We need a 3D-printed robot hand for the school's open days, a right hand that copies what a visitor does in our sensor glove. The glove is finished: one bend sensor for each digit, and a seven-core cable with 5 V, ground and five signals. The hand should also take commands from a PC over USB or a phone over Bluetooth, and report the room's temperature and humidity for the physics class. We're making one, and the parts should come to no more than 200 euros.

It has to shake hands, make a V sign and close round light, odd-shaped things: 320 g in the hand, sometimes all on the middle of one finger, and 1.5 N at any fingertip. Expect a visitor to tug the palm with 50 N. Empty, it should close within a second, and it has to hold an object for a minute without cooking a motor. Keep it close to a grown-up's hand, at most 235 mm from wrist to fingertip. It bolts to the front edge of our demo bench, which is 40 mm thick, palm toward the visitor. Afterwards the whole thing goes in a box 600 x 250 mm inside, so keep it under 1 kg without supply and glove. That box rides in a car that can reach 60 °C. The supply gives 6 V and 10 A; the motors may take 42 W together. One switch must stop all motion while the electronics stay on.

We're a school workshop that mostly prints plastic, on one machine with a 200 mm square bed. We can't machine metal, so metal parts must be bought ready to fit. Students will look after it, so whatever wears must be replaceable with hand tools.

## Design

## What the hand has to carry

- **One finger takes it all:** 3.1 N at the middle of its middle segment. On the middle finger that is 56 mm from the knuckle, so 176 N mm.
- **Fingertip:** 1.5 N, 8 mm short of the tip.
- **Handshake:** 50 N on the palm, possibly with every motor stalled.
- **Odd shapes:** the joints of a digit must stop one by one as they touch, while the motor keeps pulling.

## Where the motors go

| Choice | Taken | Rejected, and why |
|---|---|---|
| Drive of 17 hinges | five standard servos, one per digit, pulling lines | a servo per hinge: 17 × 55 g = 935 g, nearly the whole allowance, and over three times the price |
| Servo position | on a forearm board | in the palm: the case is 20 mm thick, the palm 18 mm |
| Opening | a second line on the same servo | springs: raising a 15 g finger takes about 6 N mm, and the ring knuckle has 3 to spare |
| Forearm | 9 mm birch plywood, 132 × 320 mm | printed: longer than the bed; 9 mm aluminium: 0.9 kg by itself |

Above the 45 mm foot that meets the bench come the controller, behind the board, and then the servos. Their shafts are staggered 79, 135 and 183 mm below the wrist edge, so ten lines fan out straight from the wrist.

## Making one line close several joints

Each of the 14 finger and thumb joints is a tongue in a fork on an M3 screw. The closing line passes over a drum in the tongue, and the opening line passes behind it. The joint with the largest lever moves first, and when it meets the object the next one follows.

Servo torque of 0.54 N m on an 11 mm track gives 49 N. With a friction of 0.2 and the estimated bends on the way, the knuckles get:

| Digit | Line, N | Lever, mm | Gives, N mm | Needs for 320 g | Needs for 1.5 N at tip |
|---|---|---|---|---|---|
| Index | 39.5 | 4.9 | 194 | 163 | 137 |
| Middle | 36.4 | 5.2 | 189 | 176 | 146 |
| Ring | 34.7 | 4.6 | 160 | 157 | 125 |
| Little | 35.9 | 4.2 | 151 | 141 | 115 |
| Thumb | 31.5 | 3.8 | 120 | – | 99 |

Ring and little finger sit on sections that fold 30° about one diagonal M6 bolt, so the palm cups. The thumb base swings 80° on a second M6 bolt. Under the loads above, the two sections rest on their open stops.

## Two lines, two travels

A full curl of the middle finger takes 29.1 mm of closing line but only 19.8 mm of opening line, because the closing line cuts across the folded joints. On one common radius, 9 mm would hang slack. The pulley therefore has tracks of 11 and 7.6 mm radius (7.2 mm for the thumb's opening line), and a half ring keeps any slack in its track.

The lines are 0.8 mm polyethylene braid, which stretches 0.3 % at the rated pull. Nylon at some 3 % would lose 11 mm over 370 mm. Where a line turns hard, its hole flares with a radius of 2.4 mm: 49 / (2.4 × 0.8) = 26 MPa on the plastic, and 47 MPa at stall.

## A wrist for a handshake

Two lugs sit in a notch in the board. At the notch floor the handshake gives 50 N × 58.5 mm = 2.9 N m. Five stalled lines add 455 N × 7.1 mm = 3.2 N m. That takes steel, so a 4 × 60 mm dowel runs through each lug into the board. Each takes 3.1 N m, or 3,080 / 6.28 = 490 MPa, which calls for hardened pins.

The dowels are glued into the board only, and the lugs slide over them. Two straps on the back, 3.6 mm thick, keep the hand from being pulled off; each has one screw in the board and one in the palm. A tug of 50 N straight up puts 25 N on each strap, and 25 / (2.2 × 5.9) = 1.9 MPa on the plastic round its screw.

Beside the upper two servos, 90 mm of board width is left. The handshake (6 N m) and the stalled lines (9 N m) bend it at about 12 MPa; birch plywood bears 30 or more.

## Pieces for one printer and no metalwork

PLA softens near 60 °C, the car's temperature. PETG holds to about 70 °C. For a single hand, printing needs no tooling.

| Pieces | Material | Process, and what it asks |
|---|---|---|
| Palm, ring and little sections, thumb base | PETG | printed on their backs, so layers run along the hand; bores drilled to size |
| Digit halves and caps | PETG | printed on the glue face; forks and tongues point up |
| Pulleys and wrist straps, line guards, post | PETG | printed on face, feet and end; sloping flanks need no support |
| Forearm board | plywood | routed in one set-up, 1.5 mm inside corners; dowel holes drilled in a jig |
| Support board | FR4 | etched and soldered |
| Screws, bolts, dowels | steel | bought to length |

A finger's first segment has a fork at both ends. In one piece, one fork would print upside down. Split across the middle and joined with two 2 mm dowels and glue, both halves print upright.

## Power, signals and the stop

The controller is an Uno. Five of its analogue inputs read the glove, and the sixth reads the servo currents through a multiplexer. A plug-on support board holds the fuses, current shunts, Bluetooth module and climate sensor; fuses, shunts and multiplexer aren't modelled yet. The rocker switch cuts only the servo rail. A digit stops closing or opening at 0.75 A, the rated torque, and after 5 s it eases to 0.4 A, while gear friction helps keep the grip. Servo leads pass through half holes beside their cases to keyed plugs. No wire enters the hand.

## Building and mending it

1. Fit servos, pulleys, switch and electronics to the board.
2. Put the two nuts in the palm, then the sections, the thumb on its base, both bolts and the fingers.
3. Glue the dowels into the notch floor, slide the greased lugs over them before the glue sets, and screw on the two straps.
4. Thread the lines, knot them at the tips and pull them taut under the clamp screws on the pulleys.
5. Fix the caps with a dab of hot-melt, then screw on the guards.

A cap pulls off for a new line, and slack is taken up at the clamp screws with the guards in place. Neither hinge bolt can come out while the hand sits on the board: the thumb bolt's head lies between palm and board, and the diagonal bolt would run into the board's top edge. That bought a short wrist, but with a glued one it would bar the students from mending these hinges. So they let the lines go at the clamp screws, take out the straps' four screws and lift the hand 24 mm off its dowels; then both bolts come out.

## Check against the brief

| Target | Verdict |
|---|---|
| 320 g, all on one finger | to be tested: the ring finger has 2 % in hand, on an assumed friction; if it gives way, the closing track must go below 11 mm |
| 1.5 N at any fingertip | to be tested: by calculation the thumb is closest, 120 against 99 N mm |
| 50 N handshake | to be tested: dowels 490 MPa, board 12 MPa; lugs and plywood round the dowels are still to be worked out |
| Closes within 1 s, empty | met: 152° at 300°/s is 0.51 s |
| Holds for a minute | to be tested: at 0.4 A the ring knuckle gets 85 of the 157 N mm it needs, and friction must hold the rest, or stronger servos are needed |
| Handshake, V sign, odd shapes | to be tested |
| 235 mm wrist to fingertip | met: 210 mm from the wrist edge, 227 mm with the lugs |
| Bench edge 40 mm | met: 45 mm of the board's back is bare |
| Box 600 × 250 mm | met: 534 × 199 mm, hand open |
| Under 1 kg | estimated at 0.89 kg; to be weighed |
| 60 °C in the car | met for unloaded prints, at PETG's 70 °C; their creep under taut lines, the glue in wrist and fingers and the hot-melt under the caps are to be tested |
| 6 V, 42 W for the motors | not shown: 5 × 1.4 A × 6 V = 42 W leaves nothing to spare, and some data sheets give this servo 2.5 A; measure it, and limit the servo rail if it draws more |
| Stop switch | met: the logic supply branches off before it |
| Glove, USB, Bluetooth, climate | a socket or module for each, but the controller's software isn't in the model yet; the Bluetooth module needs an Android phone, so the school must say if that will do, or a Bluetooth LE module replaces it |
| 200 mm bed, no metalwork | met: the palm is 128 mm long; all metal is bought |
| Wear parts, hand tools | met for lines and palm hinges: lines are renewed at the caps; four screws free the palm, and with it the two hinge bolts and the three pieces that turn on them. The other 14 joints' screws are locked with epoxy drops; if these don't crack off with hand tools, drops of neutral-cure silicone must replace them, as thread-locker can crack PETG |
| 200 euros | not costed, so a priced parts list must come first; five hobby servos, plywood and standard hardware serve it |

Weak spots still open:

- There are no joint sensors, so thumb and fingers can meet in some poses, and only the current limit stops them. The software must hold the thumb back there.
- With friction in the lines, the ring and little sections may fold before the outer finger joints; if so, their 4 mm lever must shrink.
- Round an object, a line loop can run up to about 1.2 mm tight, which the lines' stretch must absorb. What that costs in grip has to be worked out.
- A stalled closing line presses on its flare with 47 MPa, close to what PETG bears, so the current limit matters there too. If a visitor holds the curled thumb while it opens, its opening line would at stall pull 1,000 / 7.2 = 139 N and press with 72 MPa, which is too much. The 0.75 A limit therefore covers opening as well, which leaves 39 MPa. If it acts too late, the flares need a larger radius.

design.py (build123d, millimetres) builds the pieces and their assembly, and ends with product, the parts list, where each made piece names the folder of its shop programs. Its other words: bodies: what moves as one, the first standing still; joins: how the copies of a body hold; joints: a tree, each at 0 in the pose drawn; stops: copies that meet at the end of a range; couples: gears, screws, belts and cables; cables: drawn only; order: each copy with the way it comes from, and how far; show: about six seconds of the product at work; stands: false if it is held, hung or bolted down; mounted: what a wall, door or bench holds; yearly: how many are made in a year; spec: the ratings, loads, sizes and flows of such a product; drives: what moves each axis; tools: tool points with their payload. Part 1 of 2:

FILE: design.py
"""A printed right hand with 17 hinges, pulled by ten lines from five servos on a plywood forearm."""

from collections import namedtuple
from functools import cache
from math import acos, atan2, cos, degrees, hypot, pi, radians, sin, tan

from build123d import *


# ---------------------------------------------------------------- general
GAP = 0.3  # clearance of printed faces
GLUE = 0.1  # bond line round dowels
LEAD_IN = 0.3  # chamfer at the mouths of bores
FAR = 30  # reach of a cut that runs out of the piece
LINE_D = 0.8  # tendon: smooth coated polyethylene braid, 90 kg fishing line, which stretches 0.3 % at the rated pull
FLARE_R, FLARE_L = 3 * LINE_D, 3.4  # radius and length of a bell mouth, wherever a line turns as it leaves a hole
LOW = (Align.CENTER, Align.CENTER, Align.MIN)
HIGH = (Align.CENTER, Align.CENTER, Align.MAX)

# ---------------------------------------------------------------- forearm board
BOARD_W, BOARD_T = 132, 9
BOARD_L = 320
BOARD_FOOT = 45  # bare at the back, where it lies against a bench edge with the palm toward the user
WRIST_GAP = 3.5  # the thumb bolt's head lies between board and palm
WRIST_Z = BOARD_L + WRIST_GAP
NOTCH_LEAD_IN = 1
NOTCH_DIP = 2.5  # the notch is hollowed between the lugs for the lines
ROUTER_R = 1.5  # inside corners of the openings
OPENING_PLAY = 0.8  # servos and switch in their openings
BENCH_HOLES, BENCH_HOLE_D = [(x, z) for x in (-45, 45) for z in (11, BOARD_FOOT - 11)], 5.5  # four M5 bolts with 15 mm washers
TIE_HOLES = [(x, BOARD_FOOT + 61) for x in (-58, 58)]  # ties round the edge grip the supply, glove and USB cables
M3_CLEAR = 3.2

# ---------------------------------------------------------------- palm: x from the wrist's middle, z from the wrist edge
PALM_T = 18
BACK = PALM_T / 2
LUG_GAP, LUG_T, LUG_L = 35, 8.5, 17
LUG_OUT = LUG_GAP / 2 + LUG_T
WRIST_PIN_D, WRIST_PIN_L, WRIST_PIN_UP = 4, 60, 24  # a hardened dowel through each lug takes the tipping moment of lines and handshake
WRIST_PIN_X = (-(LUG_GAP + LUG_T) / 2, (LUG_GAP + LUG_T) / 2)
WRIST_PIN_BORE, LUG_PIN_DEPTH, BOARD_PIN_DEPTH = WRIST_PIN_D + 2 * GLUE, WRIST_PIN_UP + GLUE, WRIST_PIN_L - WRIST_PIN_UP + GLUE
LUG_PIN_BORE = WRIST_PIN_D + 0.1  # the dowels are glued into the board, and the lugs slide over them
STRAP_X, STRAP_SCREWS, STRAP_W, STRAP_T = (-30, 30), (-9, 12), 7, 3.6  # on the back; each has one screw in the board and one in the palm
CORNER_R = 1
WEB_Z = 83  # floor of the gap between index and middle finger
SHOULDER_BEVEL, SECTION_BEVEL = (4.5, 1.5), (2.5, 1.2)  # along the finger, into the palm
COVER_HOLE_D, COVER_HOLE_DEPTH = 2.8, 2
WRIST_COVER_HOLES, WRIST_COVER_DEPTH = [(24.5, 4.5), (-20, 7)], 1.4  # they end short of the dowels
WEB_COVER_HOLE, RING_COVER_HOLE, LITTLE_COVER_HOLE = (27.5, 78.5), (-11, 69), (-33.5, 51)
SIGHT_SLOT, SIGHT_SLOT_W, SIGHT_SLOT_DEPTH = [(23.2, 76.4), (24.5, 73.8), (25, 71)], 2, 6.4

BOLT_D, BOLT_BORE, BOLT_ROOM = 6, 6.4, 1
HINGE_R = 8.5  # from a bolt to the palm's edge beside it
EAR_T = 6  # each of the two lugs of a folding piece
STOP_LAND = 2  # from the foot of a lug's stop face, square to the bolt, to where it begins
NUT_WINDOW, NUT_PLAY = (13.6, 7.6), 0.2
NUT_AF, NUT_H, NUT_TOP = 10, 5.2, 7  # ISO 7040 M6: a lock nut, so that the bolt need not clamp
FOLD_X, FOLD_Z, FOLD_LEAN = -31.5, 20.7, 39
FOLD_SPAN, FOLD_FOOT, FOLD_NUT, FOLD_BOLT_L = 65.3, 9.5, 68, 90
FOLD_THREAD = 18  # DIN 931 M6; the plain shank carries the lines and reaches into the last lug
FOLD_WINDOW = (1.5, -0.8)  # where a section's window ends beyond the bolt: palm side, back
THUMB_X, THUMB_Z, THUMB_LEAN = 38.2, 19.1, 3.5
THUMB_SPAN, THUMB_FOOT, THUMB_NUT, THUMB_BOLT_L = 33, 19.1, 39.2, 80
THUMB_WINDOW = (3.5, 3.5)
THUMB_HEAD, THUMB_THREAD = (13.6, 3.3), 24  # ISO 7380-2 M6; lugs and opening line run on the plain shank
THUMB_FACE, THUMB_COLLAR = -14, -10.5  # along the thumb: the wedge ends, the cone ends
FOLD_RANGE, THUMB_BASE_RANGE = 30, 80

CHANNEL_D, CHANNEL_BEND = 2.4, 8  # bore and bend radius
WRIST_MOUTH, BOLT_MOUTH, KNUCKLE_MOUTH = 6.5, 8.5, {-1: 7, 1: 4}  # a channel's straight run where it ends
WRIST_FLARE, BOLT_FLARE = 30, 45  # degrees through which the bell mouths turn there
WRIST_THROAT, BOLT_THROAT = 1.1, 2.2  # and how far inside they begin
THUMB_LAND = 2.2  # the thumb base's closing mouth runs out in a flat, so that the line meets no edge at full swing
# Depth of the closing (-1) and opening (1) line where it leaves the palm and where it enters the folding piece
FOLD_CROSS_Y = {-1: (-3, -3.4), 1: (3.8, 5.4)}  # the closing line's lever is a finger's smallest, so that its section folds last
THUMB_CROSS_Y = {-1: (-5.6, -4.4), 1: (4.6, 4.6)}  # and here the thumb's largest, so that the base swings before the thumb curls
FOLD_LEVER, THUMB_LEVER = 4, 5.5  # those two levers, on average over the range
EXIT_Y = {-1: -2.6, 1: 1.4}  # at the wrist edge, as near the dowels as the board lets them pass
EXIT_X, EXIT_PITCH = -8.6, 5.6
RELIEF_R, RELIEF_FROM = 1.6, 3  # a groove inside each wrist lug lets the outermost lines pass; where it starts below their mouths

# ---------------------------------------------------------------- digits: z along the digit from its knuckle, palm side toward -y
PIVOT_D, FORK_PILOT, TONGUE_BORE = 3, 2.5, 3.2  # the M3 screw forms its thread in both cheeks, and the tongue runs on it
PASSAGE = 1.8  # room round the drum in a tongue
LINE_HOLE_D = 2
LINE_SHIFT = 0.6  # the opening hole lies so far outside a drum's radius, the closing hole so far inside, under a thick lip
THROAT, KNUCKLE_THROAT = 2.3, 3.2  # a bell mouth begins so far behind a groove's end, and behind a knuckle fork's floor
CHEEK_BLEND = 6  # between the flat on a fork's palm side and its ramp
DOWEL_D, DOWEL_L = 2, 6  # two in each glued seam
SEAM_BEVEL = 0.3  # on each glue face, which lies on the printer's bed
DOWEL_SPREAD = 0.3  # of the width, each side
BEAD_D, BEAD_H, SPOT_D, SPOT_DEPTH = 5.6, 2.6, 6.6, 0.7
THIN_NUT_AF, THIN_NUT_H = 5.5, 1.5  # three pivots carry two thin M3 nuts each, locked against one another
PAD_L, PAD_DEPTH = 13, 0.7  # flat on the palm side of a first segment
KNOT_POCKET_W, KNOT_POCKET_DEPTH = 3, 4
CAP_FORM = [(0, 1), (0.3, 0.96), (0.55, 0.89), (0.75, 0.77), (0.9, 0.54), (1, 0)]  # height, radius, as parts of the whole
NAIL_FORM = [(0.1, 1), (0.55, 0.81), (0.93, 0.48)]  # the flat on the back of the thumb's cap, likewise
MITRE = 45  # of a fork's floor; the tongue's mitre makes up the rest of the bend, and the two meet as the stop

# at: along the digit; cheek, hub: radii of fork and tongue; drum: radius that the lines run on; screw: its length; side: where it goes in
Hinge = namedtuple("Hinge", "at cheek hub drum tongue screw side nut", defaults=[False])
# skin: (z, width, depth); seams: the glued joints, the cap's last; groove: its width in the tongues
Digit = namedtuple("Digit", "name x z lean skin hinges seams tip groove bend")

INDEX = Digit("Index", 42.2, 101.3, 5,
              [(-8, 17.2, 16.6), (0, 17.8, 17), (11, 18.2, 17.6), (23.5, 17.7, 17.4), (39, 16.9, 16.4), (52.5, 15.7, 15.4), (65, 15.3, 14.8), (80, 15, 14.6)],
              [Hinge(0, 7.4, 5.7, 4.5, 8.8, 18, 1), Hinge(39, 7, 4.4, 3.4, 8.8, 18, 1), Hinge(65, 6.3, 4.4, 3, 7.2, 16, 1)],
              [23, 52, 79.5], 99, 3, 90)
MIDDLE = Digit("Middle", 13.2, 105, -0.5,
               [(-9, 18.2, 17.4), (0, 19, 17.8), (11, 19.4, 18.6), (25, 18.8, 18.4), (42, 17.6, 17.2), (56.5, 16.5, 16.2), (69, 16.1, 15.6), (85, 15.8, 15.4)],
               [Hinge(0, 7.8, 6, 4.8, 9.4, 22, -1, True), Hinge(42, 7.4, 4.5, 3.6, 9.2, 18, 1), Hinge(69, 7, 4.5, 3, 7.6, 20, -1, True)],
               [24.5, 56, 84.5], 105, 3.4, 90)
RING = Digit("Ring", -18.6, 95.2, -3.7,
             [(-8, 16, 15.6), (0, 16.6, 16), (10, 17.1, 16.6), (22.5, 17, 16.6), (37, 15.9, 15.4), (50, 14.7, 14.4), (61, 14.4, 14), (76, 13.6, 13.2)],
             [Hinge(0, 6.8, 5.4, 4.2, 8.2, 16, -1), Hinge(37, 6.4, 4.2, 3.4, 7.8, 16, 1), Hinge(61, 6, 4.1, 3, 6.8, 16, -1)],
             [22.5, 50, 76], 91, 3, 90)
LITTLE = Digit("Little", -43.7, 82.6, -14,
               [(-7, 14.8, 14.2), (0, 15.2, 14.6), (9, 15.6, 15.2), (19, 15.5, 15.2), (34, 14.4, 14), (45, 13.5, 13.2), (57, 13.2, 12.8), (69.5, 12.5, 12.2)],
               [Hinge(0, 5.8, 4.8, 3.8, 7.2, 16, -1), Hinge(34, 6, 4.1, 3.3, 7.2, 16, 1), Hinge(57, 5.4, 3.8, 3, 6.2, 14, -1)],
               [19, 45, 69.5], 84.5, 2.8, 90)
THUMB = Digit("Thumb", 70.4, 47.2, 52.5,
              [(-8, 22.4, 17.2), (0, 23, 17.8), (7, 23.4, 20), (14, 23.8, 21.4), (22, 21.8, 20.6), (30, 20.8, 19.8), (38, 20.8, 19.6), (46, 20.8, 19.6), (54, 20.4, 19.4)],
              [Hinge(0, 6.5, 5.1, 3.4, 10.6, 25, -1, True), Hinge(38, 8, 6.7, 2.8, 10.6, 20, -1)],
              [14, 54], 74, 5, 75)
THUMB_STOP = 7.6  # how far the mitre on the thumb's knuckle tongue stands before the pivot
FINGERTIP_N, HANDSHAKE_N, PAYLOAD_KG = 1.5, 50, 0.32
FINGERS = [INDEX, MIDDLE, RING, LITTLE]
DIGITS = [LITTLE, RING, MIDDLE, INDEX, THUMB]  # in the order of their lines at the wrist
BLOCK_W = {"Index": 20, "Middle": 20.2, "Ring": 18.8, "Little": 15.8}  # the palm under each knuckle

# ---------------------------------------------------------------- servos: z along the shaft from the board's face, x along the case
SERVO_SPOTS = {"Little": (-40, 79), "Ring": (-25, 135), "Middle": (0, 183), "Index": (25, 135), "Thumb": (40, 79)}
CASE_L, CASE_W, CASE_BELOW, CASE_ABOVE, CASE_MID = 40.4, 20, 27, 8.5, 10  # standard servo; its flange lies on the front face
FLANGE_L, FLANGE_T, CASE_R = 54, 2.5, 1
SERVO_RATED, SERVO_STALL, SERVO_SPEED = 0.54, 1.0, 300  # N m for a grip and at stall, degrees a second
SERVO_HOLES = [(CASE_MID + dx, dy) for dx in (-24, 24) for dy in (-5, 5)]  # standard 48 x 10 pattern
OUTLET_Z = -24
JOURNAL_D, JOURNAL_Z, BOSS_TOP = 8, 2, 11.5
SPLINE_D, SPLINE_ROOT, SPLINE_TEETH, SHAFT_TOP, SHAFT_THREAD = 5.9, 5.3, 25, 16, 7  # standard 25T spline
HORN_Z, HORN_TOP, HORN_HUB, HORN_D, HORN_T = 12.4, 17.4, 9, 21, 2.3  # the round horn that comes with the servo
HORN_HOLE_R, HORN_HOLE_D, HORN_SCREW_L = 7, 1.7, 6.5  # two screws through its holes carry the torque
PULLEY_Z, PULLEY_TOP, PULLEY_R, HORN_PLAY = 16, 36, 13, 0.2
CLOSING_R, FINGER_OPENING_R, THUMB_OPENING_R = 11, 7.6, 7.2  # the tracks' radii follow the two lines' travels, so that a loop's slack changes least
TRACK_Z = {-1: 19.5, 1: 26.1}  # height of the closing and the opening line
ANCHORS = {-1: -60, 1: -130}  # where they leave their tracks for the clamps with the digit open, degrees
ANCHOR_THROAT = {-1: 2, 1: 1.5}  # a bell mouth begins so far inside each track, and runs out into its floor
WELL_R, WELL_BEND, CLAMP_R = 4.2, 2.5, 8  # each line comes up to the pulley's face, and is pulled taut round a clamp screw
INSERT_D, INSERT_L, CLAMP_SCREW_L, WASHER_D, WASHER_T = 4, 4, 5, 7, 0.5
INSERT_ROOM = 2  # under each insert, for the melt that it pushes ahead and for the clamp screw's tip
GUARD_GAP, GUARD_WALL, GUARD_H, GUARD_END = LINE_D / 2, 2, 28, 2.5  # keeps a slack line in its track
GUARD_HOLES, GUARD_FOOT_W, GUARD_FOOT_T = [(14, -17), (14, 17)], 6, 3.6
EYELET_D, EYELET_TOP = 2.4, 3.5
SERVO_SCREW_D, SERVO_SCREW_L, PILOT_D, PILOT_DEPTH = 2.2, 9.5, 1.6, 7
PULLEY_SCREW_L = 25
CORE_D, PITCH = 1.2, 2.54

# ---------------------------------------------------------------- electronics on the back, from the Uno's corner beside its supply jack
PCB_T = 1.6
SPACER_D, SPACER_H = 6, 4
PCB_SCREW_D, PCB_PILOT_D, UNO_SCREW_L, POST_SCREW_L = 2.9, 2, 13, 25  # they end inside the plywood
UNO_X, UNO_Z = 42, BOARD_FOOT + 3
UNO_OUTLINE = [(0, 0), (66, 0), (66, 2.5), (68.6, 5.1), (68.6, 37.9), (66, 40.4), (66, 51.8), (64.5, 53.3), (0, 53.3)]
UNO_HOLES = [(14, 2.5), (66, 7.6), (66, 35.6), (15.2, 50.8)]  # Uno R3; the last is too near a socket for a screw
UNO_ROWS = [(27.94, 2.54, 8), (50.8, 2.54, 6), (45.72, 50.8, 8), (18.8, 50.8, 10)]  # Uno R3 headers: first pin, pins
SOCKET_H, STRIP_H, PIN_W, PIN_L = 8.5, 2.5, 0.64, 6
GRIP = 0.04  # a socket's contacts are narrower than the pin
SHIELD_FROM, SHIELD_TO, SHIELD_R = (14, -1), (92, 54.5), 2
SHIELD_Z = PCB_T + SOCKET_H + STRIP_H
POST_SPOT, POST_D, POST_BORE = (88, 50.5), 7, 3.4  # carries the overhanging end, where fuse and plugs are pushed in
HEADER_X, HEADER_Y, HEADER_PITCH, HEADER_BASE, PLUG_H = 22, 43, 10, 3, 14
SWITCH_HEADER, POWER_PITCH, POWER_PLUG_H = (79, 46), 3.96, 13
RADIO_SPOT, SENSOR_SPOT, GLOVE_SPOT, SUPPLY_SPOT = (18, 26.5), (23, 11), (54, 9), (79, 8)
SUPPLY_PITCH = 5  # XT30
GLOVE_SHIFT = 0.5  # JST XH: from the row of pins to the middle of the housing
SWITCH_SPOT, SWITCH_BODY, SWITCH_TAB = (-42, BOARD_FOOT + 87), (19, 12.7), 3.5

HAND = Pos(0, 0, WRIST_Z)
BOARD = Location(Plane(origin=(0, BOARD_T, 0), x_dir=(1, 0, 0), z_dir=(0, -1, 0)))
UNO = Location(Plane(origin=(UNO_X, BOARD_T + SPACER_H, UNO_Z), x_dir=(-1, 0, 0), z_dir=(0, 1, 0)))
SHIELD = UNO * Pos(0, 0, SHIELD_Z)
SWITCH = BOARD * Pos(*SWITCH_SPOT, BOARD_T)
STRAPS = [BOARD * Pos(x, WRIST_Z) * Rot(0, 180, 0) for x in STRAP_X]  # z away from the back
FOLD = Pos(FOLD_X, 0, FOLD_Z) * Rot(0, FOLD_LEAN, 0)  # z along the diagonal bolt, x toward the palm
SWING = Pos(THUMB_X, 0, THUMB_Z) * Rot(0, THUMB_LEAN, 0)  # z along the thumb bolt, x toward the thumb


def spot(frame, x, y, z):
    """A point given in a frame."""
    return (frame * Pos(x, y, z)).position


def aim(frame, x, y, z):
    """A direction given in a frame."""
    return (spot(frame, x, y, z) - frame.position).normalized()


def plan(frame, x, z):
    """A point of a frame, as seen from the palm side."""
    p = spot(frame, x, 0, z)
    return p.X, p.Z


def girth(digit, z):
    """Width and depth of a digit at z."""
    a, b = next((a, b) for a, b in zip(digit.skin, digit.skin[1:]) if z <= b[0])
    t = (z - a[0]) / (b[0] - a[0])
    return a[1] + t * (b[1] - a[1]), a[2] + t * (b[2] - a[2])


def knuckle(digit):
    """A digit's frame in the hand; its back lies flush with the palm's."""
    return Pos(digit.x, BACK - girth(digit, 0)[1] / 2, digit.z) * Rot(0, digit.lean, 0)


def shoulder(digit, side, down=0):
    """A corner of the palm under a knuckle."""
    return plan(knuckle(digit), side * BLOCK_W[digit.name] / 2, -digit.hinges[0].cheek - GAP - down)


def groove_length(digit, hinge):
    """From a pivot back to where the groove in its tongue ends."""
    if hinge.at:
        return max(hinge.hub + GAP, hinge.drum + PASSAGE) - GAP
    return hinge.cheek + GAP + (2 if digit in (INDEX, MIDDLE) else -1.5 if digit is THUMB else -0.2)


def throats(digit, hinge):
    """How far below and above a pivot the closing line's two bell mouths begin."""
    tongue = groove_length(digit, hinge) + THROAT
    return tongue, tongue if hinge.at else hinge.hub + GAP + KNUCKLE_THROAT


def hole_depth(hinge, side):
    """How far before (-1) or behind (1) a pivot the middle of a line's hole lies."""
    return hinge.drum + side * LINE_SHIFT


def line_spot(digit, side, z):
    """The middle of a line's hole at z: it runs straight from each hinge to the next."""
    for a, b in zip(digit.hinges, digit.hinges[1:]):
        if z < b.at:
            start, end = a.at + throats(digit, a)[1], b.at - throats(digit, b)[0]
            return Vector(0, side * (hole_depth(a, side) + (b.drum - a.drum) * (z - start) / (end - start)), z)
    return Vector(0, side * hole_depth(digit.hinges[-1], side), z)


def mitre(digit, front):
    """The point of a tongue's mitre that lies so far before the pivot."""
    return -front, front * tan(radians(digit.bend - MITRE)) - GAP / 2


def side_plane(frame, at=0, way=1):
    """Square to a pivot: x toward the back, y along the digit toward the piece that is being cut."""
    return Plane(origin=spot(frame, 0, 0, at), x_dir=(0, 1, 0), z_dir=aim(frame, way, 0, 0))


def round_bore(d, length):
    """A bore along z about the origin, with a lead-in at both mouths."""
    r, h = d / 2, length / 2
    with BuildPart() as bore:
        with BuildSketch(Plane.XZ):
            Polygon((0, -h - 1), (r + LEAD_IN + 1, -h - 1), (r, LEAD_IN - h), (r, h - LEAD_IN), (r + LEAD_IN + 1, h + 1), (0, h + 1), align=None)
        revolve(axis=Axis.Z)
    return bore.part


def bell_mouth(d, turn=90, width=FAR, land=0):
    """The flared end of a line's hole, along z from its throat at the origin; in a hinge it is only as wide as the groove. land: a flat round it."""
    with BuildPart() as bell:
        with BuildSketch(Plane.XZ):
            with BuildLine():
                flare = CenterArc((d / 2 + FLARE_R, 0), FLARE_R, 180, -turn)
                rim = flare @ 1 + (land, 0)
                if land:
                    Line(flare @ 1, rim)
                Polyline(rim, (rim.X, FLARE_L + land), (0, FLARE_L + land), (0, 0), flare @ 0)
            make_face()
        revolve(axis=Axis.Z)
        Box(width, FAR, FAR, mode=Mode.INTERSECT)
    return bell.part


# ---------------------------------------------------------------- cuts that all digit hinges share
@cache
def skin(name):
    """The outside of a digit from its knuckle to the cap."""
    digit = next(d for d in DIGITS if d.name == name)
    with BuildPart() as limb:
        for z, width, depth in digit.skin:
            with BuildSketch(Plane.XY.offset(z)):
                Ellipse(width / 2, depth / 2)
        loft()
    return limb.part


def fork_cuts(digit, hinge, way):
    """Rounds the cheeks, opens the slot, and bores and spot-faces for the screw."""
    r, floor = hinge.cheek, hinge.hub + GAP
    width, depth = girth(digit, hinge.at)
    flat = depth / 2 + 1.5
    plane = side_plane(Pos(), hinge.at, way)
    with BuildPart() as cheeks:
        with BuildSketch(plane) as outline:
            with BuildLine():
                RadiusArc((0, -r), (-r, 0), r)
                Polyline((-r, 0), (-r, flat), (-r - 4, flat + 8), (-FAR, flat + 8), (-FAR, -FAR), (FAR, -FAR), (FAR, -r), (0, -r))
            make_face()
            fillet(outline.vertices().sort_by_distance((-r, flat))[0], CHEEK_BLEND)
        extrude(amount=FAR, both=True)
    with BuildPart() as slot:
        with BuildSketch(plane):
            rise = floor + 8 * tan(radians(MITRE))
            Polygon((FAR, -FAR), (FAR, floor), (-hinge.hub, floor), (-hinge.hub - 8, rise), (-FAR, rise), (-FAR, -FAR), align=None)
        extrude(amount=hinge.tongue / 2 + GAP, both=True)
        with BuildSketch(Plane.XZ):  # lead-in for the tongue
            mouth, tip = hinge.tongue / 2 + GAP, hinge.at - way * r
            Polygon((-mouth - 1.5, tip - way), (mouth + 1.5, tip - way), (mouth - 0.5, tip + way), (0.5 - mouth, tip + way), align=None)
        extrude(amount=FAR / 2, both=True)
    with BuildPart() as screw_seat:
        with Locations(side_plane(Pos(), hinge.at, hinge.side)):
            Cylinder(FORK_PILOT / 2, 2 * FAR)
            with Locations((0, 0, SPOT_DEPTH - width / 2)):
                Cylinder(SPOT_D / 2, FAR, align=HIGH)
            if hinge.nut:
                with Locations((0, 0, width / 2 - SPOT_DEPTH)):
                    Cylinder(SPOT_D / 2, FAR, align=LOW)
    return [cheeks.part, slot.part, screw_seat.part]


def groove_cut(digit, hinge, plane):
    """The groove in a tongue: open on the palm side and at the tip, with a drum left standing round the pivot."""
    behind, length = hinge.drum + PASSAGE, groove_length(digit, hinge)
    with BuildPart() as groove:
        with BuildSketch(plane):
            Polygon((behind, -FAR), (behind, length), (-FAR, length), (-FAR, -FAR), align=None)
            Circle(hinge.drum, mode=Mode.SUBTRACT)
        extrude(amount=digit.groove / 2, both=True)
    return groove.part


def tongue_cuts(digit, hinge):
    """Leaves a tongue with a round nose, a mitred palm side and a square back that stops on the fork's floor."""
    r, plane = hinge.hub, side_plane(Pos(), hinge.at)
    with BuildPart() as nose:
        with BuildSketch(plane):
            with BuildLine():
                RadiusArc((0, -r), (-r, 0), r)
                Polyline((-r, 0), mitre(digit, r), mitre(digit, FAR), (-FAR, -FAR), (FAR, -FAR), (FAR, -r), (0, -r))
            make_face()
        extrude(amount=FAR, both=True)
    with BuildPart() as flanks:
        with Locations((0, 0, hinge.at + hinge.cheek + GAP)):
            Box(FAR, FAR, FAR, align=HIGH)
            Box(hinge.tongue, FAR, FAR, align=HIGH, mode=Mode.SUBTRACT)
    return [nose.part, flanks.part, groove_cut(digit, hinge, plane), plane * round_bore(TONGUE_BORE, hinge.tongue)]


def dowel_spots(digit, seam):
    return [(side * round(DOWEL_SPREAD * girth(digit, seam)[0], 1), 0, seam) for side in (-1, 1)]


def dowel_holes(digit, seam):
    with BuildPart() as holes:
        with Locations(*dowel_spots(digit, seam)):
            Cylinder(DOWEL_D / 2 + GLUE, DOWEL_L + 2 * GLUE)
            Cone(DOWEL_D / 2 + GLUE + LEAD_IN, DOWEL_D / 2, LEAD_IN + GLUE, align=LOW)
            Cone(DOWEL_D / 2, DOWEL_D / 2 + GLUE + LEAD_IN, LEAD_IN + GLUE, align=HIGH)
    return holes.part


def half_segment(digit, seam, hinge, kind):
    """One printed half of a segment, from a glued seam to a fork or a tongue."""
    way = 1 if seam > hinge.at else -1
    with BuildPart() as half:
        add(skin(digit.name))
        with Locations((0, 0, seam)):
            Box(FAR, FAR, abs(seam - hinge.at) + hinge.cheek + 2, align=HIGH if way > 0 else LOW, mode=Mode.INTERSECT)
        chamfer(half.faces().sort_by(Axis.Z)[-1 if way > 0 else 0].edges(), SEAM_BEVEL)
        for cut in fork_cuts(digit, hinge, way) if kind == "fork" else tongue_cuts(digit, hinge):
            add(cut, mode=Mode.SUBTRACT)
        for side, mouth in ((-1, throats(digit, hinge)[way > 0]), (1, hinge.drum + 0.2)):  # the opening line runs straight from drum to drum
            start, end = (line_spot(digit, side, z) for z in (hinge.at + way * mouth, seam + way))
            with Locations(Plane(origin=start, x_dir=(1, 0, 0), z_dir=start - end)):
                Cylinder(LINE_HOLE_D / 2, (end - start).length, align=HIGH, mode=Mode.SUBTRACT)
                if side < 0:
                    add(bell_mouth(LINE_HOLE_D, width=digit.groove), mode=Mode.SUBTRACT)
        add(dowel_holes(digit, seam), mode=Mode.SUBTRACT)
        if digit in FINGERS and seam == digit.seams[0]:
            pad = PAD_DEPTH - girth(digit, seam)[1] / 2
            with BuildSketch(side_plane(Pos(), seam + 1 - PAD_L / 6)):
                Polygon((pad, -PAD_L / 2), (pad, PAD_L / 2), (pad - 2, PAD_L / 2 + 2), (pad - 2, -PAD_L / 2 - 2), align=None)
            extrude(amount=FAR, both=True, mode=Mode.SUBTRACT)
    return half.part


def knuckle_fork(digit):
    return half_segment(digit, digit.seams[0], digit.hinges[0], "fork")


def first_fork(digit):
    return half_segment(digit, digit.seams[0], digit.hinges[1], "fork")


def middle_tongue(digit):
    return half_segment(digit, digit.seams[1], digit.hinges[1], "tongue")


def middle_fork(digit):
    return half_segment(digit, digit.seams[1], digit.hinges[2], "fork")


def end_segment(digit):
    return half_segment(digit, digit.seams[-1], digit.hinges[-1], "tongue")


def tip_cap(digit):
    """A dome with a pocket for the knots: each line is tied round the bar between the end segment's two holes."""
    seam = digit.seams[-1]
    width, depth = girth(digit, seam)
    with BuildPart() as cap:
        with BuildSketch(Plane.XZ):
            with BuildLine():
                foot = seam + SEAM_BEVEL
                dome = Spline(*[(r * width / 2, foot + h * (digit.tip - foot)) for h, r in CAP_FORM], tangents=[(-0.04, 1), (-1, 0)])
                Polyline(dome @ 1, (0, seam), (width / 2 - SEAM_BEVEL, seam), dome @ 0)
            make_face()
        revolve(axis=Axis.Z)
        scale(by=(1, depth / width, 1), about=(0, 0, 0))
        if digit is THUMB:
            nail = [(r * depth / 2, foot + h * (digit.tip - foot)) for h, r in NAIL_FORM]
            with BuildSketch(side_plane(Pos())):
                with BuildLine():
                    ThreePointArc(*nail)
                    Polyline(nail[-1], (FAR, nail[-1][1]), (FAR, nail[0][1]), nail[0])
                make_face()
            extrude(amount=FAR, both=True, mode=Mode.SUBTRACT)
        with BuildSketch(Plane.XY.offset(seam)):
            SlotCenterToCenter(2 * hole_depth(digit.hinges[-1], 1) - 1, KNOT_POCKET_W, rotation=90)
        extrude(amount=KNOT_POCKET_DEPTH, mode=Mode.SUBTRACT)
        add(dowel_holes(digit, seam), mode=Mode.SUBTRACT)
    return cap.part


# ---------------------------------------------------------------- the palm and its three folding pieces
SECTION_L = (FOLD_SPAN - 3 * GAP) / 2
LITTLE_SPAN = (GAP, GAP + SECTION_L)
RING_SPAN = (FOLD_SPAN - GAP - SECTION_L, FOLD_SPAN - GAP)
THUMB_BASE_SPAN = (GAP, THUMB_SPAN - GAP)
# The closing (-1) and opening (1) lines run straight, but for these bends round the nuts and the bolts' ends
PALM_WAYS = {-1: {"Middle": [(21.4, -6.2, 76.5)], "Index": [(36, -5.2, 78)]}, 1: {"Middle": [(25.3, 5.5, 70), (22.5, 5.5, 79.5)], "Index": [(30.5, 5.6, 69)]}}
# The hinge that a digit's lines cross. out: the side of the folding piece; along, slope: where and how steeply they pass the bolt; lever: the closing line's, on average
Crossing = namedtuple("Crossing", "frame out along slope depths lever window range")
CROSSINGS = {"Little": Crossing(FOLD, -1, sum(LITTLE_SPAN) / 2, 0.45, FOLD_CROSS_Y, FOLD_LEVER, FOLD_WINDOW, FOLD_RANGE),
             "Ring": Crossing(FOLD, -1, sum(RING_SPAN) / 2, 0.3, FOLD_CROSS_Y, FOLD_LEVER, FOLD_WINDOW, FOLD_RANGE),
             "Thumb": Crossing(SWING, 1, sum(THUMB_BASE_SPAN) / 2, 0.3, THUMB_CROSS_Y, THUMB_LEVER, THUMB_WINDOW, THUMB_BASE_RANGE)}


def way_through(*spots):
    """Straights and bends from end to end."""
    with BuildLine() as way:
        FilletPolyline(*spots, radius=CHANNEL_BEND)
    return way.wire()


def knuckle_run(digit, side):
    """A channel's last straight, into the groove of a knuckle; the closing line's has its roof level with the hole across the hinge."""
    hinge = digit.hinges[0]
    depth = hole_depth(hinge, side) - (side < 0) * (CHANNEL_D - LINE_HOLE_D) / 2
    return [spot(knuckle(digit), 0, side * depth, 1 - groove_length(digit, hinge) - back) for back in (KNUCKLE_MOUTH[side], 0)]


def wrist_spot(digit, side):
    return Vector(EXIT_X + EXIT_PITCH * DIGITS.index(digit), EXIT_Y[side], 0)


def free_run(digit, side):
    """A frame at a line's mouth in the wrist edge, with z toward where it meets its pulley."""
    r, z = track(digit, side)
    rim = spot(HAND.inverse() * servo_place(digit) * Rot(0, 0, leaving(digit, side)), r, 0, z)
    heading = rim - wrist_spot(digit, side)
    return Location(Plane(origin=wrist_spot(digit, side), x_dir=heading.cross(Vector(0, 1, 0)), z_dir=heading))


def crossing_spot(cross, x, y):
    """A point on a line's way past a bolt; x runs from the bolt into the folding piece."""
    return spot(cross.frame, cross.out * x, y, cross.along + cross.slope * x)


def palm_way(digit, side):
    """The channel of a closing (-1) or opening (1) line in the palm. It points at the pulley where it leaves the wrist edge."""
    if cross := CROSSINGS.get(digit.name):
        end = crossing_spot(cross, 1.5 - HINGE_R, cross.depths[side][0])
        last = [end - aim(cross.frame, cross.out, 0, cross.slope) * BOLT_MOUTH, end]
    else:
        last = knuckle_run(digit, side)
    return way_through(*[spot(free_run(digit, side), 0, 0, z) for z in (1.5, -WRIST_MOUTH)], *PALM_WAYS[side].get(digit.name, []), *last)


def section_way(digit, side):
    """The same line's channel in the folding piece."""
    cross = CROSSINGS[digit.name]
    return way_through(crossing_spot(cross, cross.window[side > 0] - 1.5, cross.depths[side][1]), *knuckle_run(digit, side))


def channel(way, d=CHANNEL_D):
    with BuildPart() as pipe:
        with BuildSketch(Plane(origin=way @ 0, z_dir=way % 0)):
            Circle(d / 2)
        sweep(path=way)
    return pipe.part


def channel_mouth(way, end, back, turn, land=0):
    """A bell mouth on the straight at a channel's start (0) or end (1); back: from there to its throat."""
    out = (way % end) * (2 * end - 1)
    return Plane(origin=way @ end - out * back, z_dir=out) * bell_mouth(CHANNEL_D, turn, land=land)


def knuckle_mouth(digit):
    """The bell mouth of the closing line, at the end of a knuckle's groove."""
    end = knuckle_run(digit, -1)[1]
    return Plane(origin=end, x_dir=aim(knuckle(digit), 1, 0, 0), z_dir=aim(knuckle(digit), 0, 0, 1)).offset(-1 - THROAT) * bell_mouth(CHANNEL_D, width=digit.groove)


def lug_relief(digit, side):
    """A groove along a line's free run, open toward the middle of the wrist, with a roof that prints."""
    inward, r = -1 if wrist_spot(digit, side).X > 0 else 1, RELIEF_R
    with BuildPart() as groove:
        with BuildSketch(Plane(free_run(digit, side)).offset(RELIEF_FROM)):
            with BuildLine():
                floor = CenterArc((0, 0), r, -90, -135 * inward)
                Polyline(floor @ 1, floor @ 1 + (3 * r * inward, 3 * r), (3 * r * inward, -r), floor @ 0)
            make_face()
        extrude(amount=1.5 * LUG_L)
    return groove.part


def plate(outline):
    """An anticlockwise outline, as thick as the palm, with its outer corners rounded."""
    corners = [Vector(p) for p in outline]
    outer = [b for a, b, c in zip(corners[-1:] + corners, corners, corners[1:] + corners) if (b - a).cross(c - b).Z > 0]
    with BuildPart() as slab:
        with BuildSketch(Plane.XZ) as shape:
            Polygon(*outline, align=None)
            fillet([shape.vertices().sort_by_distance(p)[0] for p in outer], CORNER_R)
        extrude(amount=BACK, both=True)
    return slab.part


def knuckle_tongue(digit):
    """The tongue that a digit's first segment turns on, flush with the back."""
    hinge, back = digit.hinges[0], girth(digit, 0)[1] / 2
    r, root = hinge.hub, hinge.cheek + 2
    with BuildPart() as tongue:
        with BuildSketch(side_plane(knuckle(digit), way=-1)):
            with BuildLine():
                RadiusArc((0, -r), (-r, 0), r)
                front = [mitre(digit, r), mitre(digit, THUMB_STOP), (-THUMB_STOP, root)] if digit is THUMB else [(-r, root)]
                Polyline((-r, 0), *front, (back, root), (back, -r), (0, -r))
            make_face()
        extrude(amount=hinge.tongue / 2, both=True)
        with Locations(*[knuckle(digit) * Pos(side * hinge.tongue / 2, 0, r) * Rot(0, 45, 0) for side in (-1, 1)]):  # lead-in
            Box(1, FAR, 1, mode=Mode.SUBTRACT)
    return tongue.part


def shoulder_bevel(digit, along, into):
    """Breaks the palm-side edge under a knuckle, so that the first segment folds past it."""
    front, top = -BACK - knuckle(digit).position.Y, digit.hinges[0].cheek + GAP
    with BuildPart() as bevel:
        with BuildSketch(side_plane(knuckle(digit), way=-1)):
            Polygon((front + 2 * into, top - along), (front - into, top + 2 * along), (front - into, top - along), align=None)
        extrude(amount=BLOCK_W[digit.name] / 2 + 1.5, both=True)
    return bevel.part


def knuckle_cuts(digit):
    hinge, plane = digit.hinges[0], side_plane(knuckle(digit), way=-1)
    return [groove_cut(digit, hinge, plane), plane * round_bore(TONGUE_BORE, hinge.tongue)]


def leaf_cuts(name, span):
    """Leaves two lugs on a bolt. A heel at the back meets the palm when they are open, and a flat on the palm side when they are folded."""
    cross = CROSSINGS[name]
    frame, out, (front, rear) = cross.frame, cross.out, cross.window
    r, heel = HINGE_R - GAP, 5
    stop = [Vector(-HINGE_R, -s).rotate(Axis.Z, cross.range) for s in (STOP_LAND, 12)]  # the palm's edge, as the folded piece sees it
    plane = Plane(origin=spot(frame, 0, 0, sum(span) / 2), x_dir=aim(frame, out, 0, 0), z_dir=aim(frame, 0, 0, out))
    length = span[1] - span[0]
    with BuildPart() as rim:
        with BuildSketch(plane):
            with BuildLine():
                nose = CenterArc((0, 0), r, 180, cross.range - 8)
                Line((-r, 0), (-r, BACK - heel))
                arc = CenterArc((heel - r, BACK - heel), heel, 180, -45)
                Polyline(arc @ 1, arc @ 1 + (3, 3), (-FAR, BACK + 2), (-FAR, -FAR), stop[1], stop[0], nose @ 1)
            make_face()
        extrude(amount=length / 2 + 1, both=True)
        with Locations(*[frame * Pos(-out * r, 0, end) * Rot(0, 45, 0) for end in span]):  # lead-in
            Box(1.2, FAR, 1.2)
    with BuildPart() as window:
        with BuildSketch(plane):
            Polygon((-FAR, -BACK), (front, -BACK), (rear, BACK), (-FAR, BACK), align=None)
            Polygon((0, 0), (0, -0.72 * BOLT_BORE), (0.72 * BOLT_BORE - 1.7, -1.7), align=None)  # the bolt's groove gets a roof that prints
        extrude(amount=length / 2 - EAR_T, both=True)
    return [rim.part, window.part, plane * round_bore(BOLT_BORE, length)]


def cover_holes(spots, depth=COVER_HOLE_DEPTH):
    with BuildPart() as holes:
        with BuildSketch(Plane.XZ.offset(-BACK)):
            with Locations(*spots):
                Circle(COVER_HOLE_D / 2)
        extrude(amount=depth)
    return holes.part


def make_palm():
    edge = HINGE_R
    heel = (FOLD_FOOT * sin(radians(FOLD_LEAN)) - LUG_OUT - FOLD_X) / cos(radians(FOLD_LEAN))  # where the bolt's seat meets the wrist lug
    outline = [(-LUG_OUT, 0), (plan(SWING, edge, -THUMB_FOOT)[0], 0), plan(SWING, edge, 0), plan(SWING, -edge, 0), plan(SWING, -edge, THUMB_SPAN),
               plan(SWING, edge, THUMB_SPAN), shoulder(INDEX, 1), shoulder(INDEX, -1), (shoulder(INDEX, -1, 12)[0], WEB_Z),
               (shoulder(MIDDLE, 1, 14)[0], WEB_Z), shoulder(MIDDLE, 1), shoulder(MIDDLE, -1), plan(FOLD, -8.1, FOLD_SPAN), plan(FOLD, edge, FOLD_SPAN),
               plan(FOLD, edge, 0), plan(FOLD, -13.8, 0), plan(FOLD, -6, -FOLD_FOOT), plan(FOLD, heel, -FOLD_FOOT)]
    with BuildPart() as palm:
        add(plate(outline))
        for side, x in zip((-1, 1), WRIST_PIN_X):  # wrist lugs
            with BuildSketch(side_plane(Pos(x, 0, 0))) as lug:
                Polygon((-BACK, 2), (-BACK, -LUG_L), (BACK, -LUG_L), (BACK, 2), align=None)
                fillet(lug.vertices().group_by(Axis.Y)[0].sort_by(Axis.X)[0], BACK)
            extrude(amount=LUG_T / 2, both=True)
            with Locations((x, BOARD_T / 2, -LUG_L)):
                Cylinder(LUG_PIN_BORE / 2, LUG_PIN_DEPTH, align=LOW, mode=Mode.SUBTRACT)
                Cone(LUG_PIN_BORE / 2 + LEAD_IN, LUG_PIN_BORE / 2, LEAD_IN, align=LOW, mode=Mode.SUBTRACT)
            with Locations(Pos(side * LUG_OUT, 0, -LUG_L) * Rot(0, 45, 0)):  # lead-in, clear of the notch's round corner
                Box(ROUTER_R, FAR, ROUTER_R, mode=Mode.SUBTRACT)
        for digit in (INDEX, MIDDLE):
            add(shoulder_bevel(digit, *SHOULDER_BEVEL), mode=Mode.SUBTRACT)
            add(knuckle_tongue(digit))
            for cut in knuckle_cuts(digit):
                add(cut, mode=Mode.SUBTRACT)
        for digit, side in ((LITTLE, -1), (THUMB, 1)):
            add(lug_relief(digit, side), mode=Mode.SUBTRACT)
        for frame, foot, nut, length in ((FOLD, FOLD_FOOT, FOLD_NUT, FOLD_BOLT_L), (SWING, THUMB_FOOT, THUMB_NUT, THUMB_BOLT_L)):
            with Locations(frame * Pos(0, 0, -foot)):  # bore, with a lead-in at the seat of the head
                Cylinder(BOLT_BORE / 2, length + BOLT_ROOM, align=LOW, mode=Mode.SUBTRACT)
                Cone(BOLT_BORE / 2 + LEAD_IN, BOLT_BORE / 2, LEAD_IN, align=LOW, mode=Mode.SUBTRACT)
            with BuildSketch(Plane(frame * Pos(0, 0, nut))):  # the window ends in half a hexagon that keeps the nut from turning
                half, floor = NUT_WINDOW[0] / 2, NUT_AF / 2 + NUT_PLAY
                flat = floor * tan(radians(30))
                knee = (half - flat) * tan(radians(60)) - floor
                Polygon((-flat, -floor), (flat, -floor), (half, knee), (half, FAR), (-half, FAR), (-half, knee), align=None)
            extrude(amount=NUT_WINDOW[1], mode=Mode.SUBTRACT)
        with Locations(SWING * Pos(0, 0, -THUMB_FOOT)):
            Cylinder(THUMB_HEAD[0] / 2 + GAP, THUMB_HEAD[1], align=HIGH, mode=Mode.SUBTRACT)
        for digit in DIGITS:
            for side in (-1, 1):
                way = palm_way(digit, side)
                add(channel(way), mode=Mode.SUBTRACT)
                add(channel_mouth(way, 0, 1.5 + WRIST_THROAT, WRIST_FLARE), mode=Mode.SUBTRACT)
                if digit.name in CROSSINGS:
                    add(channel_mouth(way, 1, 1.5 + BOLT_THROAT, BOLT_FLARE), mode=Mode.SUBTRACT)
                elif side < 0:
                    add(knuckle_mouth(digit), mode=Mode.SUBTRACT)
        add(cover_holes(WRIST_COVER_HOLES, WRIST_COVER_DEPTH), mode=Mode.SUBTRACT)
        add(cover_holes([WEB_COVER_HOLE]), mode=Mode.SUBTRACT)
        with BuildSketch(Plane.XZ.offset(-BACK)):  # for the straps' screws
            with Locations(*[(x, STRAP_SCREWS[1]) for x in STRAP_X]):
                Circle(HORN_HOLE_D / 2)
        extrude(amount=PILOT_DEPTH, mode=Mode.SUBTRACT)
        with BuildSketch(Plane.XZ.offset(-BACK)):  # opens the middle finger's channel at its tightest bend, for threading
            SlotArc(Edge.make_three_point_arc(*SIGHT_SLOT), SIGHT_SLOT_W)
        extrude(amount=SIGHT_SLOT_DEPTH, mode=Mode.SUBTRACT)
    return palm.part


def folding_piece(digit, blank, span, holes=()):
    with BuildPart() as piece:
        add(blank)
        if digit in FINGERS:
            add(shoulder_bevel(digit, *SECTION_BEVEL), mode=Mode.SUBTRACT)
        add(knuckle_tongue(digit))
        for cut in leaf_cuts(digit.name, span) + knuckle_cuts(digit):
            add(cut, mode=Mode.SUBTRACT)
        for side in (-1, 1):
            way = section_way(digit, side)
            add(channel(way), mode=Mode.SUBTRACT)
            flare = (90, THUMB_LAND) if digit is THUMB and side < 0 else (BOLT_FLARE, 0)
            add(channel_mouth(way, 0, 1.5 + BOLT_THROAT, *flare), mode=Mode.SUBTRACT)
        add(knuckle_mouth(digit), mode=Mode.SUBTRACT)
        if holes:
            add(cover_holes(holes), mode=Mode.SUBTRACT)
    return piece.part


def make_ring_section():
    low, high = RING_SPAN
    outline = [plan(FOLD, HINGE_R + 1, low), plan(FOLD, HINGE_R + 1, high), plan(FOLD, -5.3, high), shoulder(RING, 1, 14.2), shoulder(RING, 1),
               shoulder(RING, -1), shoulder(RING, -1, 18.5), plan(FOLD, -5, low)]
    return folding_piece(RING, plate(outline), RING_SPAN, [RING_COVER_HOLE])


def make_little_section():
    low, high = LITTLE_SPAN
    outline = [plan(FOLD, HINGE_R + 1, low), plan(FOLD, HINGE_R + 1, high), plan(FOLD, -5, high), plan(FOLD, -27.5, high + 1.5), shoulder(LITTLE, 1),
               shoulder(LITTLE, -1), plan(FOLD, -13.8, low)]
    return folding_piece(LITTLE, plate(outline), LITTLE_SPAN, [LITTLE_COVER_HOLE])


def make_thumb_base():
    low, high = THUMB_BASE_SPAN
    frame, top = knuckle(THUMB), -THUMB.hinges[0].cheek - GAP
    outline = [plan(SWING, -HINGE_R - 1, low), plan(SWING, 8, low), plan(SWING, 22.5, 4.5), plan(frame, 11.6, THUMB_FACE), plan(frame, -13.6, THUMB_FACE),
               plan(SWING, 6.5, high), plan(SWING, -HINGE_R - 1, high)]
    width, depth = girth(THUMB, top)
    with BuildPart() as wedge:
        for z, shift, grow in ((THUMB_FACE, -0.9, 0.7), (THUMB_COLLAR, 0, 0.2), (top, 0, 0.2)):
            with BuildSketch(frame * Pos(shift, 0, z)):
                Ellipse(width / 2 + grow, depth / 2 + grow / 10)
        loft(ruled=True)
        add(plate(outline))
    return folding_piece(THUMB, wedge.part, THUMB_BASE_SPAN)


# ---------------------------------------------------------------- the pieces of the five digits
def make_index_knuckle_fork():
    return knuckle_fork(INDEX)


def make_index_first_fork():
    return first_fork(INDEX)


def make_index_middle_tongue():
    return middle_tongue(INDEX)


def make_index_middle_fork():
    return middle_fork(INDEX)


def make_index_end_segment():
    return end_segment(INDEX)


def make_index_tip_cap():
    return tip_cap(INDEX)


def make_middle_knuckle_fork():
    return knuckle_fork(MIDDLE)


def make_middle_first_fork():
    return first_fork(MIDDLE)


def make_middle_middle_tongue():
    return middle_tongue(MIDDLE)

def make_middle_middle_fork():
    return middle_fork(MIDDLE)


def make_middle_end_segment():
    return end_segment(MIDDLE)


def make_middle_tip_cap():
    return tip_cap(MIDDLE)


def make_ring_knuckle_fork():
    return knuckle_fork(RING)


def make_ring_first_fork():
    return first_fork(RING)


def make_ring_middle_tongue():
    return middle_tongue(RING)


def make_ring_middle_fork():
    return middle_fork(RING)


def make_ring_end_segment():
    return end_segment(RING)


def make_ring_tip_cap():
    return tip_cap(RING)


def make_little_knuckle_fork():
    return knuckle_fork(LITTLE)


def make_little_first_fork():
    return first_fork(LITTLE)


def make_little_middle_tongue():
    return middle_tongue(LITTLE)


def make_little_middle_fork():
    return middle_fork(LITTLE)


def make_little_end_segment():
    return end_segment(LITTLE)


def make_little_tip_cap():
    return tip_cap(LITTLE)


def make_thumb_knuckle_fork():
    return knuckle_fork(THUMB)


def make_thumb_first_fork():
    return first_fork(THUMB)


def make_thumb_end_segment():
    return end_segment(THUMB)


def make_thumb_tip_cap():
    return tip_cap(THUMB)


# ---------------------------------------------------------------- forearm, pulleys and support board
def servo_place(digit):
    x, down = SERVO_SPOTS[digit.name]
    return Location(Plane(origin=(x, 0, WRIST_Z - down), x_dir=(0, 0, -1), z_dir=(0, -1, 0)))


def track(digit, side):
    """Radius and height at which the closing (-1) or opening (1) line lies on a digit's pulley."""
    return CLOSING_R if side < 0 else THUMB_OPENING_R if digit is THUMB else FINGER_OPENING_R, TRACK_Z[side]


def leaving(digit, side):
    """The angle on its track at which a line leaves for the wrist."""
    seen = spot(servo_place(digit).inverse() * HAND, *wrist_spot(digit, side))
    return degrees(atan2(seen.Y, seen.X)) % 360 - side * degrees(acos(track(digit, side)[0] / hypot(seen.X, seen.Y))) - 180 * (1 - side)


def header_spot(digit):
    return HEADER_X + HEADER_PITCH * DIGITS[::-1].index(digit), HEADER_Y


def header_place(digit, up):
    """A KK 254 header or its plug, turned as on the silkscreen: the key wall toward the fuses (-y), and pin 1, the orange pulse core, toward -x."""
    return SHIELD * Pos(*header_spot(digit), PCB_T + up) * Rot(0, 0, 180)


SERVO_OPENING = (CASE_W + OPENING_PLAY, CASE_L + OPENING_PLAY)
SWITCH_OPENING = (SWITCH_BODY[0] + OPENING_PLAY, SWITCH_BODY[1] + OPENING_PLAY)  # too thick for its clips: it is glued
OPENING_SPOTS = [plan(servo_place(d), CASE_MID, 0) for d in DIGITS]
LEAD_SPOTS = [(x, y + SERVO_OPENING[1] / 2) for x, y in OPENING_SPOTS]  # half holes let each lead pass beside its case
PILOT_SPOTS = [plan(servo_place(d) * Pos(x, y), 0, 0) for d in DIGITS for x, y in SERVO_HOLES + GUARD_HOLES]
SCREW_SPOTS = [plan(UNO * Pos(x, y), 0, 0) for x, y in [*UNO_HOLES[:3], POST_SPOT]]
NOTCH_X, NOTCH_Y = LUG_OUT + GAP, WRIST_Z - LUG_L


def make_forearm_board():
    with BuildPart() as board:
        with BuildSketch() as outline:
            Rectangle(BOARD_W, BOARD_L, align=(Align.CENTER, Align.MIN))
            with BuildLine():
                ThreePointArc((-LUG_GAP / 2, NOTCH_Y), (0, NOTCH_Y - NOTCH_DIP), (LUG_GAP / 2, NOTCH_Y))
                Polyline((LUG_GAP / 2, NOTCH_Y), (NOTCH_X, NOTCH_Y), (NOTCH_X, WRIST_Z), (-NOTCH_X, WRIST_Z), (-NOTCH_X, NOTCH_Y), (-LUG_GAP / 2, NOTCH_Y))
            make_face(mode=Mode.SUBTRACT)
            fillet([v for v in outline.vertices() if abs(abs(v.X) - NOTCH_X) < 0.01 and v.Y < BOARD_L - 1], ROUTER_R)
            chamfer([v for v in outline.vertices() if abs(abs(v.X) - NOTCH_X) < 0.01 and v.Y > BOARD_L - 1], NOTCH_LEAD_IN)
            with Locations(*OPENING_SPOTS):
                RectangleRounded(*SERVO_OPENING, ROUTER_R, mode=Mode.SUBTRACT)
            with Locations(SWITCH_SPOT):
                RectangleRounded(*SWITCH_OPENING, ROUTER_R, mode=Mode.SUBTRACT)
            with Locations(*SCREW_SPOTS):
                Circle(PCB_PILOT_D / 2, mode=Mode.SUBTRACT)
            with Locations(*[(x, WRIST_Z + STRAP_SCREWS[0]) for x in STRAP_X]):
                Circle(PILOT_D / 2, mode=Mode.SUBTRACT)
            with Locations(*BENCH_HOLES, *TIE_HOLES, *LEAD_SPOTS):
                Circle(BENCH_HOLE_D / 2, mode=Mode.SUBTRACT)
        extrude(amount=BOARD_T)
        with Locations(*[(x, y, BOARD_T) for x, y in PILOT_SPOTS]):
            Hole(PILOT_D / 2, PILOT_DEPTH)
        with Locations(*[Pos(x, NOTCH_Y, BOARD_T / 2) * Rot(90, 0, 0) for x in WRIST_PIN_X]):
            Cylinder(WRIST_PIN_BORE / 2, BOARD_PIN_DEPTH, align=LOW, mode=Mode.SUBTRACT)
    return board.part


HORN_SCREWS = [(0, side * HORN_HOLE_R) for side in (-1, 1)]
CLAMPS = {side: (0, -side * CLAMP_R) for side in (-1, 1)}


def pulley_way(digit, side):
    """A line's channel from its track up to the pulley's face."""
    (r, z), well = track(digit, side), -side * WELL_R
    mouth, foot = spot(Rot(0, 0, ANCHORS[side]), r, 0, z), Vector(well, 0, z)
    with BuildLine() as way:
        FilletPolyline(mouth + (mouth - foot).normalized(), foot, (well, 0, PULLEY_TOP + 1), radius=WELL_BEND)
    return way.wire()


def two_track_pulley(digit):
    """Two tracks: the closing line cuts across the folded joints and travels further than the opening line. Each line has a clamp of its own on the face."""
    (big, low), (small, high) = [(r - LINE_D / 2 - 0.05, z) for r, z in (track(digit, -1), track(digit, 1))]
    rim, bore = PULLEY_R, M3_CLEAR / 2 + 0.1
    with BuildPart() as pulley:
        with BuildSketch(Plane.XZ):  # the sloping flanks lie toward the board, where the lines lean
            Polygon((bore, PULLEY_Z), (rim, PULLEY_Z), (rim, PULLEY_Z + 0.6), (big, low - 0.5), (big, low + 0.7), (rim, low + 0.7), (rim, low + 1.4),
                    (small, high - 0.7), (small, high + 0.7), (rim, high + 0.7), (rim, PULLEY_TOP - LEAD_IN), (rim - LEAD_IN, PULLEY_TOP), (bore, PULLEY_TOP), align=None)
        revolve(axis=Axis.Z)
        with Locations((0, 0, PULLEY_Z)):  # the horn's seat
            seat = HORN_D / 2 + HORN_PLAY
            Cylinder(seat, HORN_TOP - PULLEY_Z, align=LOW, mode=Mode.SUBTRACT)
            Cone(seat + LEAD_IN, seat, LEAD_IN, align=LOW, mode=Mode.SUBTRACT)
        with Locations(*[(x, y, HORN_TOP) for x, y in HORN_SCREWS]):
            Cylinder(HORN_HOLE_D / 2, HORN_SCREW_L - HORN_T + 0.8, align=LOW, mode=Mode.SUBTRACT)
        for side, clamp in CLAMPS.items():
            way = pulley_way(digit, side)
            add(channel(way, LINE_HOLE_D), mode=Mode.SUBTRACT)
            with Locations(Plane(origin=way @ 0, x_dir=(0, 0, 1), z_dir=-(way % 0)).offset(-1 - ANCHOR_THROAT[side])):
                add(bell_mouth(LINE_HOLE_D - 0.1, width=LINE_D + GAP), mode=Mode.SUBTRACT)
            with Locations((-side * WELL_R, 0, PULLEY_TOP)):
                Cone(LINE_HOLE_D / 2 - 0.2, LINE_HOLE_D / 2 + 0.8, 1, align=HIGH, mode=Mode.SUBTRACT)
            with Locations((*clamp, PULLEY_TOP)):
                Cylinder(INSERT_D / 2, INSERT_L + INSERT_ROOM, align=HIGH, mode=Mode.SUBTRACT)
    return pulley.part


def make_pulley():
    """The same for all four fingers."""
    return two_track_pulley(MIDDLE)


def make_thumb_pulley():
    return two_track_pulley(THUMB)


def make_line_guard():
    """Half a ring close round the pulley's rims. It straddles the servo's case, which centres it, and goes on after the lines."""
    inner, case = PULLEY_R + GUARD_GAP, CASE_W / 2 + HORN_PLAY
    with BuildPart() as guard:
        with BuildSketch():
            for x, y in GUARD_HOLES:
                SlotCenterPoint((x - 5, 0.85 * y), (x, y), GUARD_FOOT_W)
            with Locations(*GUARD_HOLES):
                Circle(EYELET_D / 2, mode=Mode.SUBTRACT)
        extrude(amount=GUARD_FOOT_T)
        Cylinder(inner + GUARD_WALL, GUARD_H, align=LOW)
        Cylinder(inner, GUARD_H, align=LOW, mode=Mode.SUBTRACT)
        split(bisect_by=Plane.YZ.offset(-GUARD_END))
        with BuildSketch(Plane.YZ):  # a gable that prints without support, and a lead-in for the case
            eaves, ridge = CASE_ABOVE + GAP, 3
            half = [(case + 0.5, 0), (case, 0.5), (case, eaves), (ridge, eaves + case - ridge)]
            Polygon(*half, *[(-y, z) for y, z in half[::-1]], align=None)
        extrude(amount=FAR, mode=Mode.SUBTRACT)
    return guard.part


def make_wrist_strap():
    """Keeps the hand on its dowels. The origin lies at the wrist edge."""
    low, high = STRAP_SCREWS
    with BuildPart() as strap:
        with BuildSketch():
            with Locations((0, (low + high) / 2)):
                SlotCenterToCenter(high - low, STRAP_W, rotation=90)
            with Locations((0, low), (0, high)):
                Circle(EYELET_D / 2, mode=Mode.SUBTRACT)
        extrude(amount=STRAP_T)
    return strap.part


def make_spacer():
    with BuildPart() as spacer:
        Cylinder(SPACER_D / 2, SPACER_H, align=LOW)
        Cylinder(M3_CLEAR / 2, SPACER_H, align=LOW, mode=Mode.SUBTRACT)
    return spacer.part


def make_post():
    with BuildPart() as post:
        Cylinder(POST_D / 2, SPACER_H + SHIELD_Z, align=LOW)
        Cylinder(POST_BORE / 2, SPACER_H + SHIELD_Z, align=LOW, mode=Mode.SUBTRACT)
        chamfer(post.edges().filter_by(GeomType.CIRCLE), LEAD_IN)
    return post.part


def make_support_board():
    (x0, y0), (x1, y1) = SHIELD_FROM, SHIELD_TO
    with BuildPart() as board:
        with BuildSketch():
            with Locations(((x0 + x1) / 2, (y0 + y1) / 2)):
                RectangleRounded(x1 - x0, y1 - y0, SHIELD_R)
            with Locations(SWITCH_HEADER):
                with GridLocations(POWER_PITCH, 0, 2, 1):
                    Circle(0.85, mode=Mode.SUBTRACT)
            with Locations(SUPPLY_SPOT):
                with GridLocations(0, SUPPLY_PITCH, 1, 2):
                    Circle(0.95, mode=Mode.SUBTRACT)
            with Locations(POST_SPOT):
                Circle(M3_CLEAR / 2, mode=Mode.SUBTRACT)
        extrude(amount=PCB_T)
    return board.part


# ---------------------------------------------------------------- bought parts
def spline_outline():
    with BuildSketch() as outline:
        Polygon(*[((SPLINE_D, SPLINE_ROOT)[k % 2] / 2 * cos(k * pi / SPLINE_TEETH), (SPLINE_D, SPLINE_ROOT)[k % 2] / 2 * sin(k * pi / SPLINE_TEETH))
                  for k in range(2 * SPLINE_TEETH)], align=None)
    return outline.sketch


def make_servo_case():
    with BuildPart() as case:
        with BuildSketch(Plane.XY.offset(-CASE_BELOW)):
            with Locations((CASE_MID, 0)):
                RectangleRounded(CASE_L, CASE_W, CASE_R)
        extrude(amount=CASE_BELOW + CASE_ABOVE)
        chamfer(case.faces().sort_by(Axis.Z)[0].edges() + case.faces().sort_by(Axis.Z)[-1].edges(), 0.7)
        with BuildSketch():
            with Locations((CASE_MID, 0)):
                RectangleRounded(FLANGE_L, CASE_W - 1, 2)
        extrude(amount=FLANGE_T)
        with Locations(*SERVO_HOLES):  # grommets with brass eyelets
            Cylinder(2.7, EYELET_TOP, align=LOW)
            Cylinder(EYELET_D / 2, EYELET_TOP, align=LOW, mode=Mode.SUBTRACT)
        with BuildSketch(Plane.XZ):  # gussets
            with Locations((CASE_MID, FLANGE_T)):
                Trapezoid(FLANGE_L - 2, 2, 20, align=(Align.CENTER, Align.MIN))
        extrude(amount=0.7, both=True)
        with BuildSketch(Plane.XY.offset(CASE_ABOVE)):  # gear cover
            Circle(9)
            with Locations((CASE_MID + 2, 0)):
                RectangleRounded(24, 15, 2)
        extrude(amount=1.5)
        Cylinder(6.5, BOSS_TOP, align=LOW)
        for z in (-22, -2):  # the seams of the three parts
            with BuildSketch(Plane.XY.offset(z)):
                with Locations((CASE_MID, 0)):
                    Rectangle(CASE_L + 2, CASE_W + 2)
                    RectangleRounded(CASE_L - 0.5, CASE_W - 0.5, CASE_R, mode=Mode.SUBTRACT)
            extrude(amount=0.4, mode=Mode.SUBTRACT)
        with Locations((CASE_MID, 0, -CASE_BELOW)):  # four case screws
            with GridLocations(CASE_L - 6.4, CASE_W - 6.4, 2, 2):
                Cylinder(2, 1.2, align=LOW, mode=Mode.SUBTRACT)
                Cone(1.1, 1.6, 1.2, align=LOW)
        with BuildSketch(Plane.XY.offset(-CASE_BELOW)):  # ring in the bottom cover
            with Locations((CASE_MID - 6, 0)):
                Circle(6)
                Circle(5, mode=Mode.SUBTRACT)
        extrude(amount=0.4, mode=Mode.SUBTRACT)
        with Locations((CASE_MID - CASE_L / 2, 0, OUTLET_Z)):
            Box(2, 4.6, 2, mode=Mode.SUBTRACT)
        with Locations((0, 0, JOURNAL_Z)):
            Cylinder(JOURNAL_D / 2, BOSS_TOP, align=LOW, mode=Mode.SUBTRACT)
    return case.part
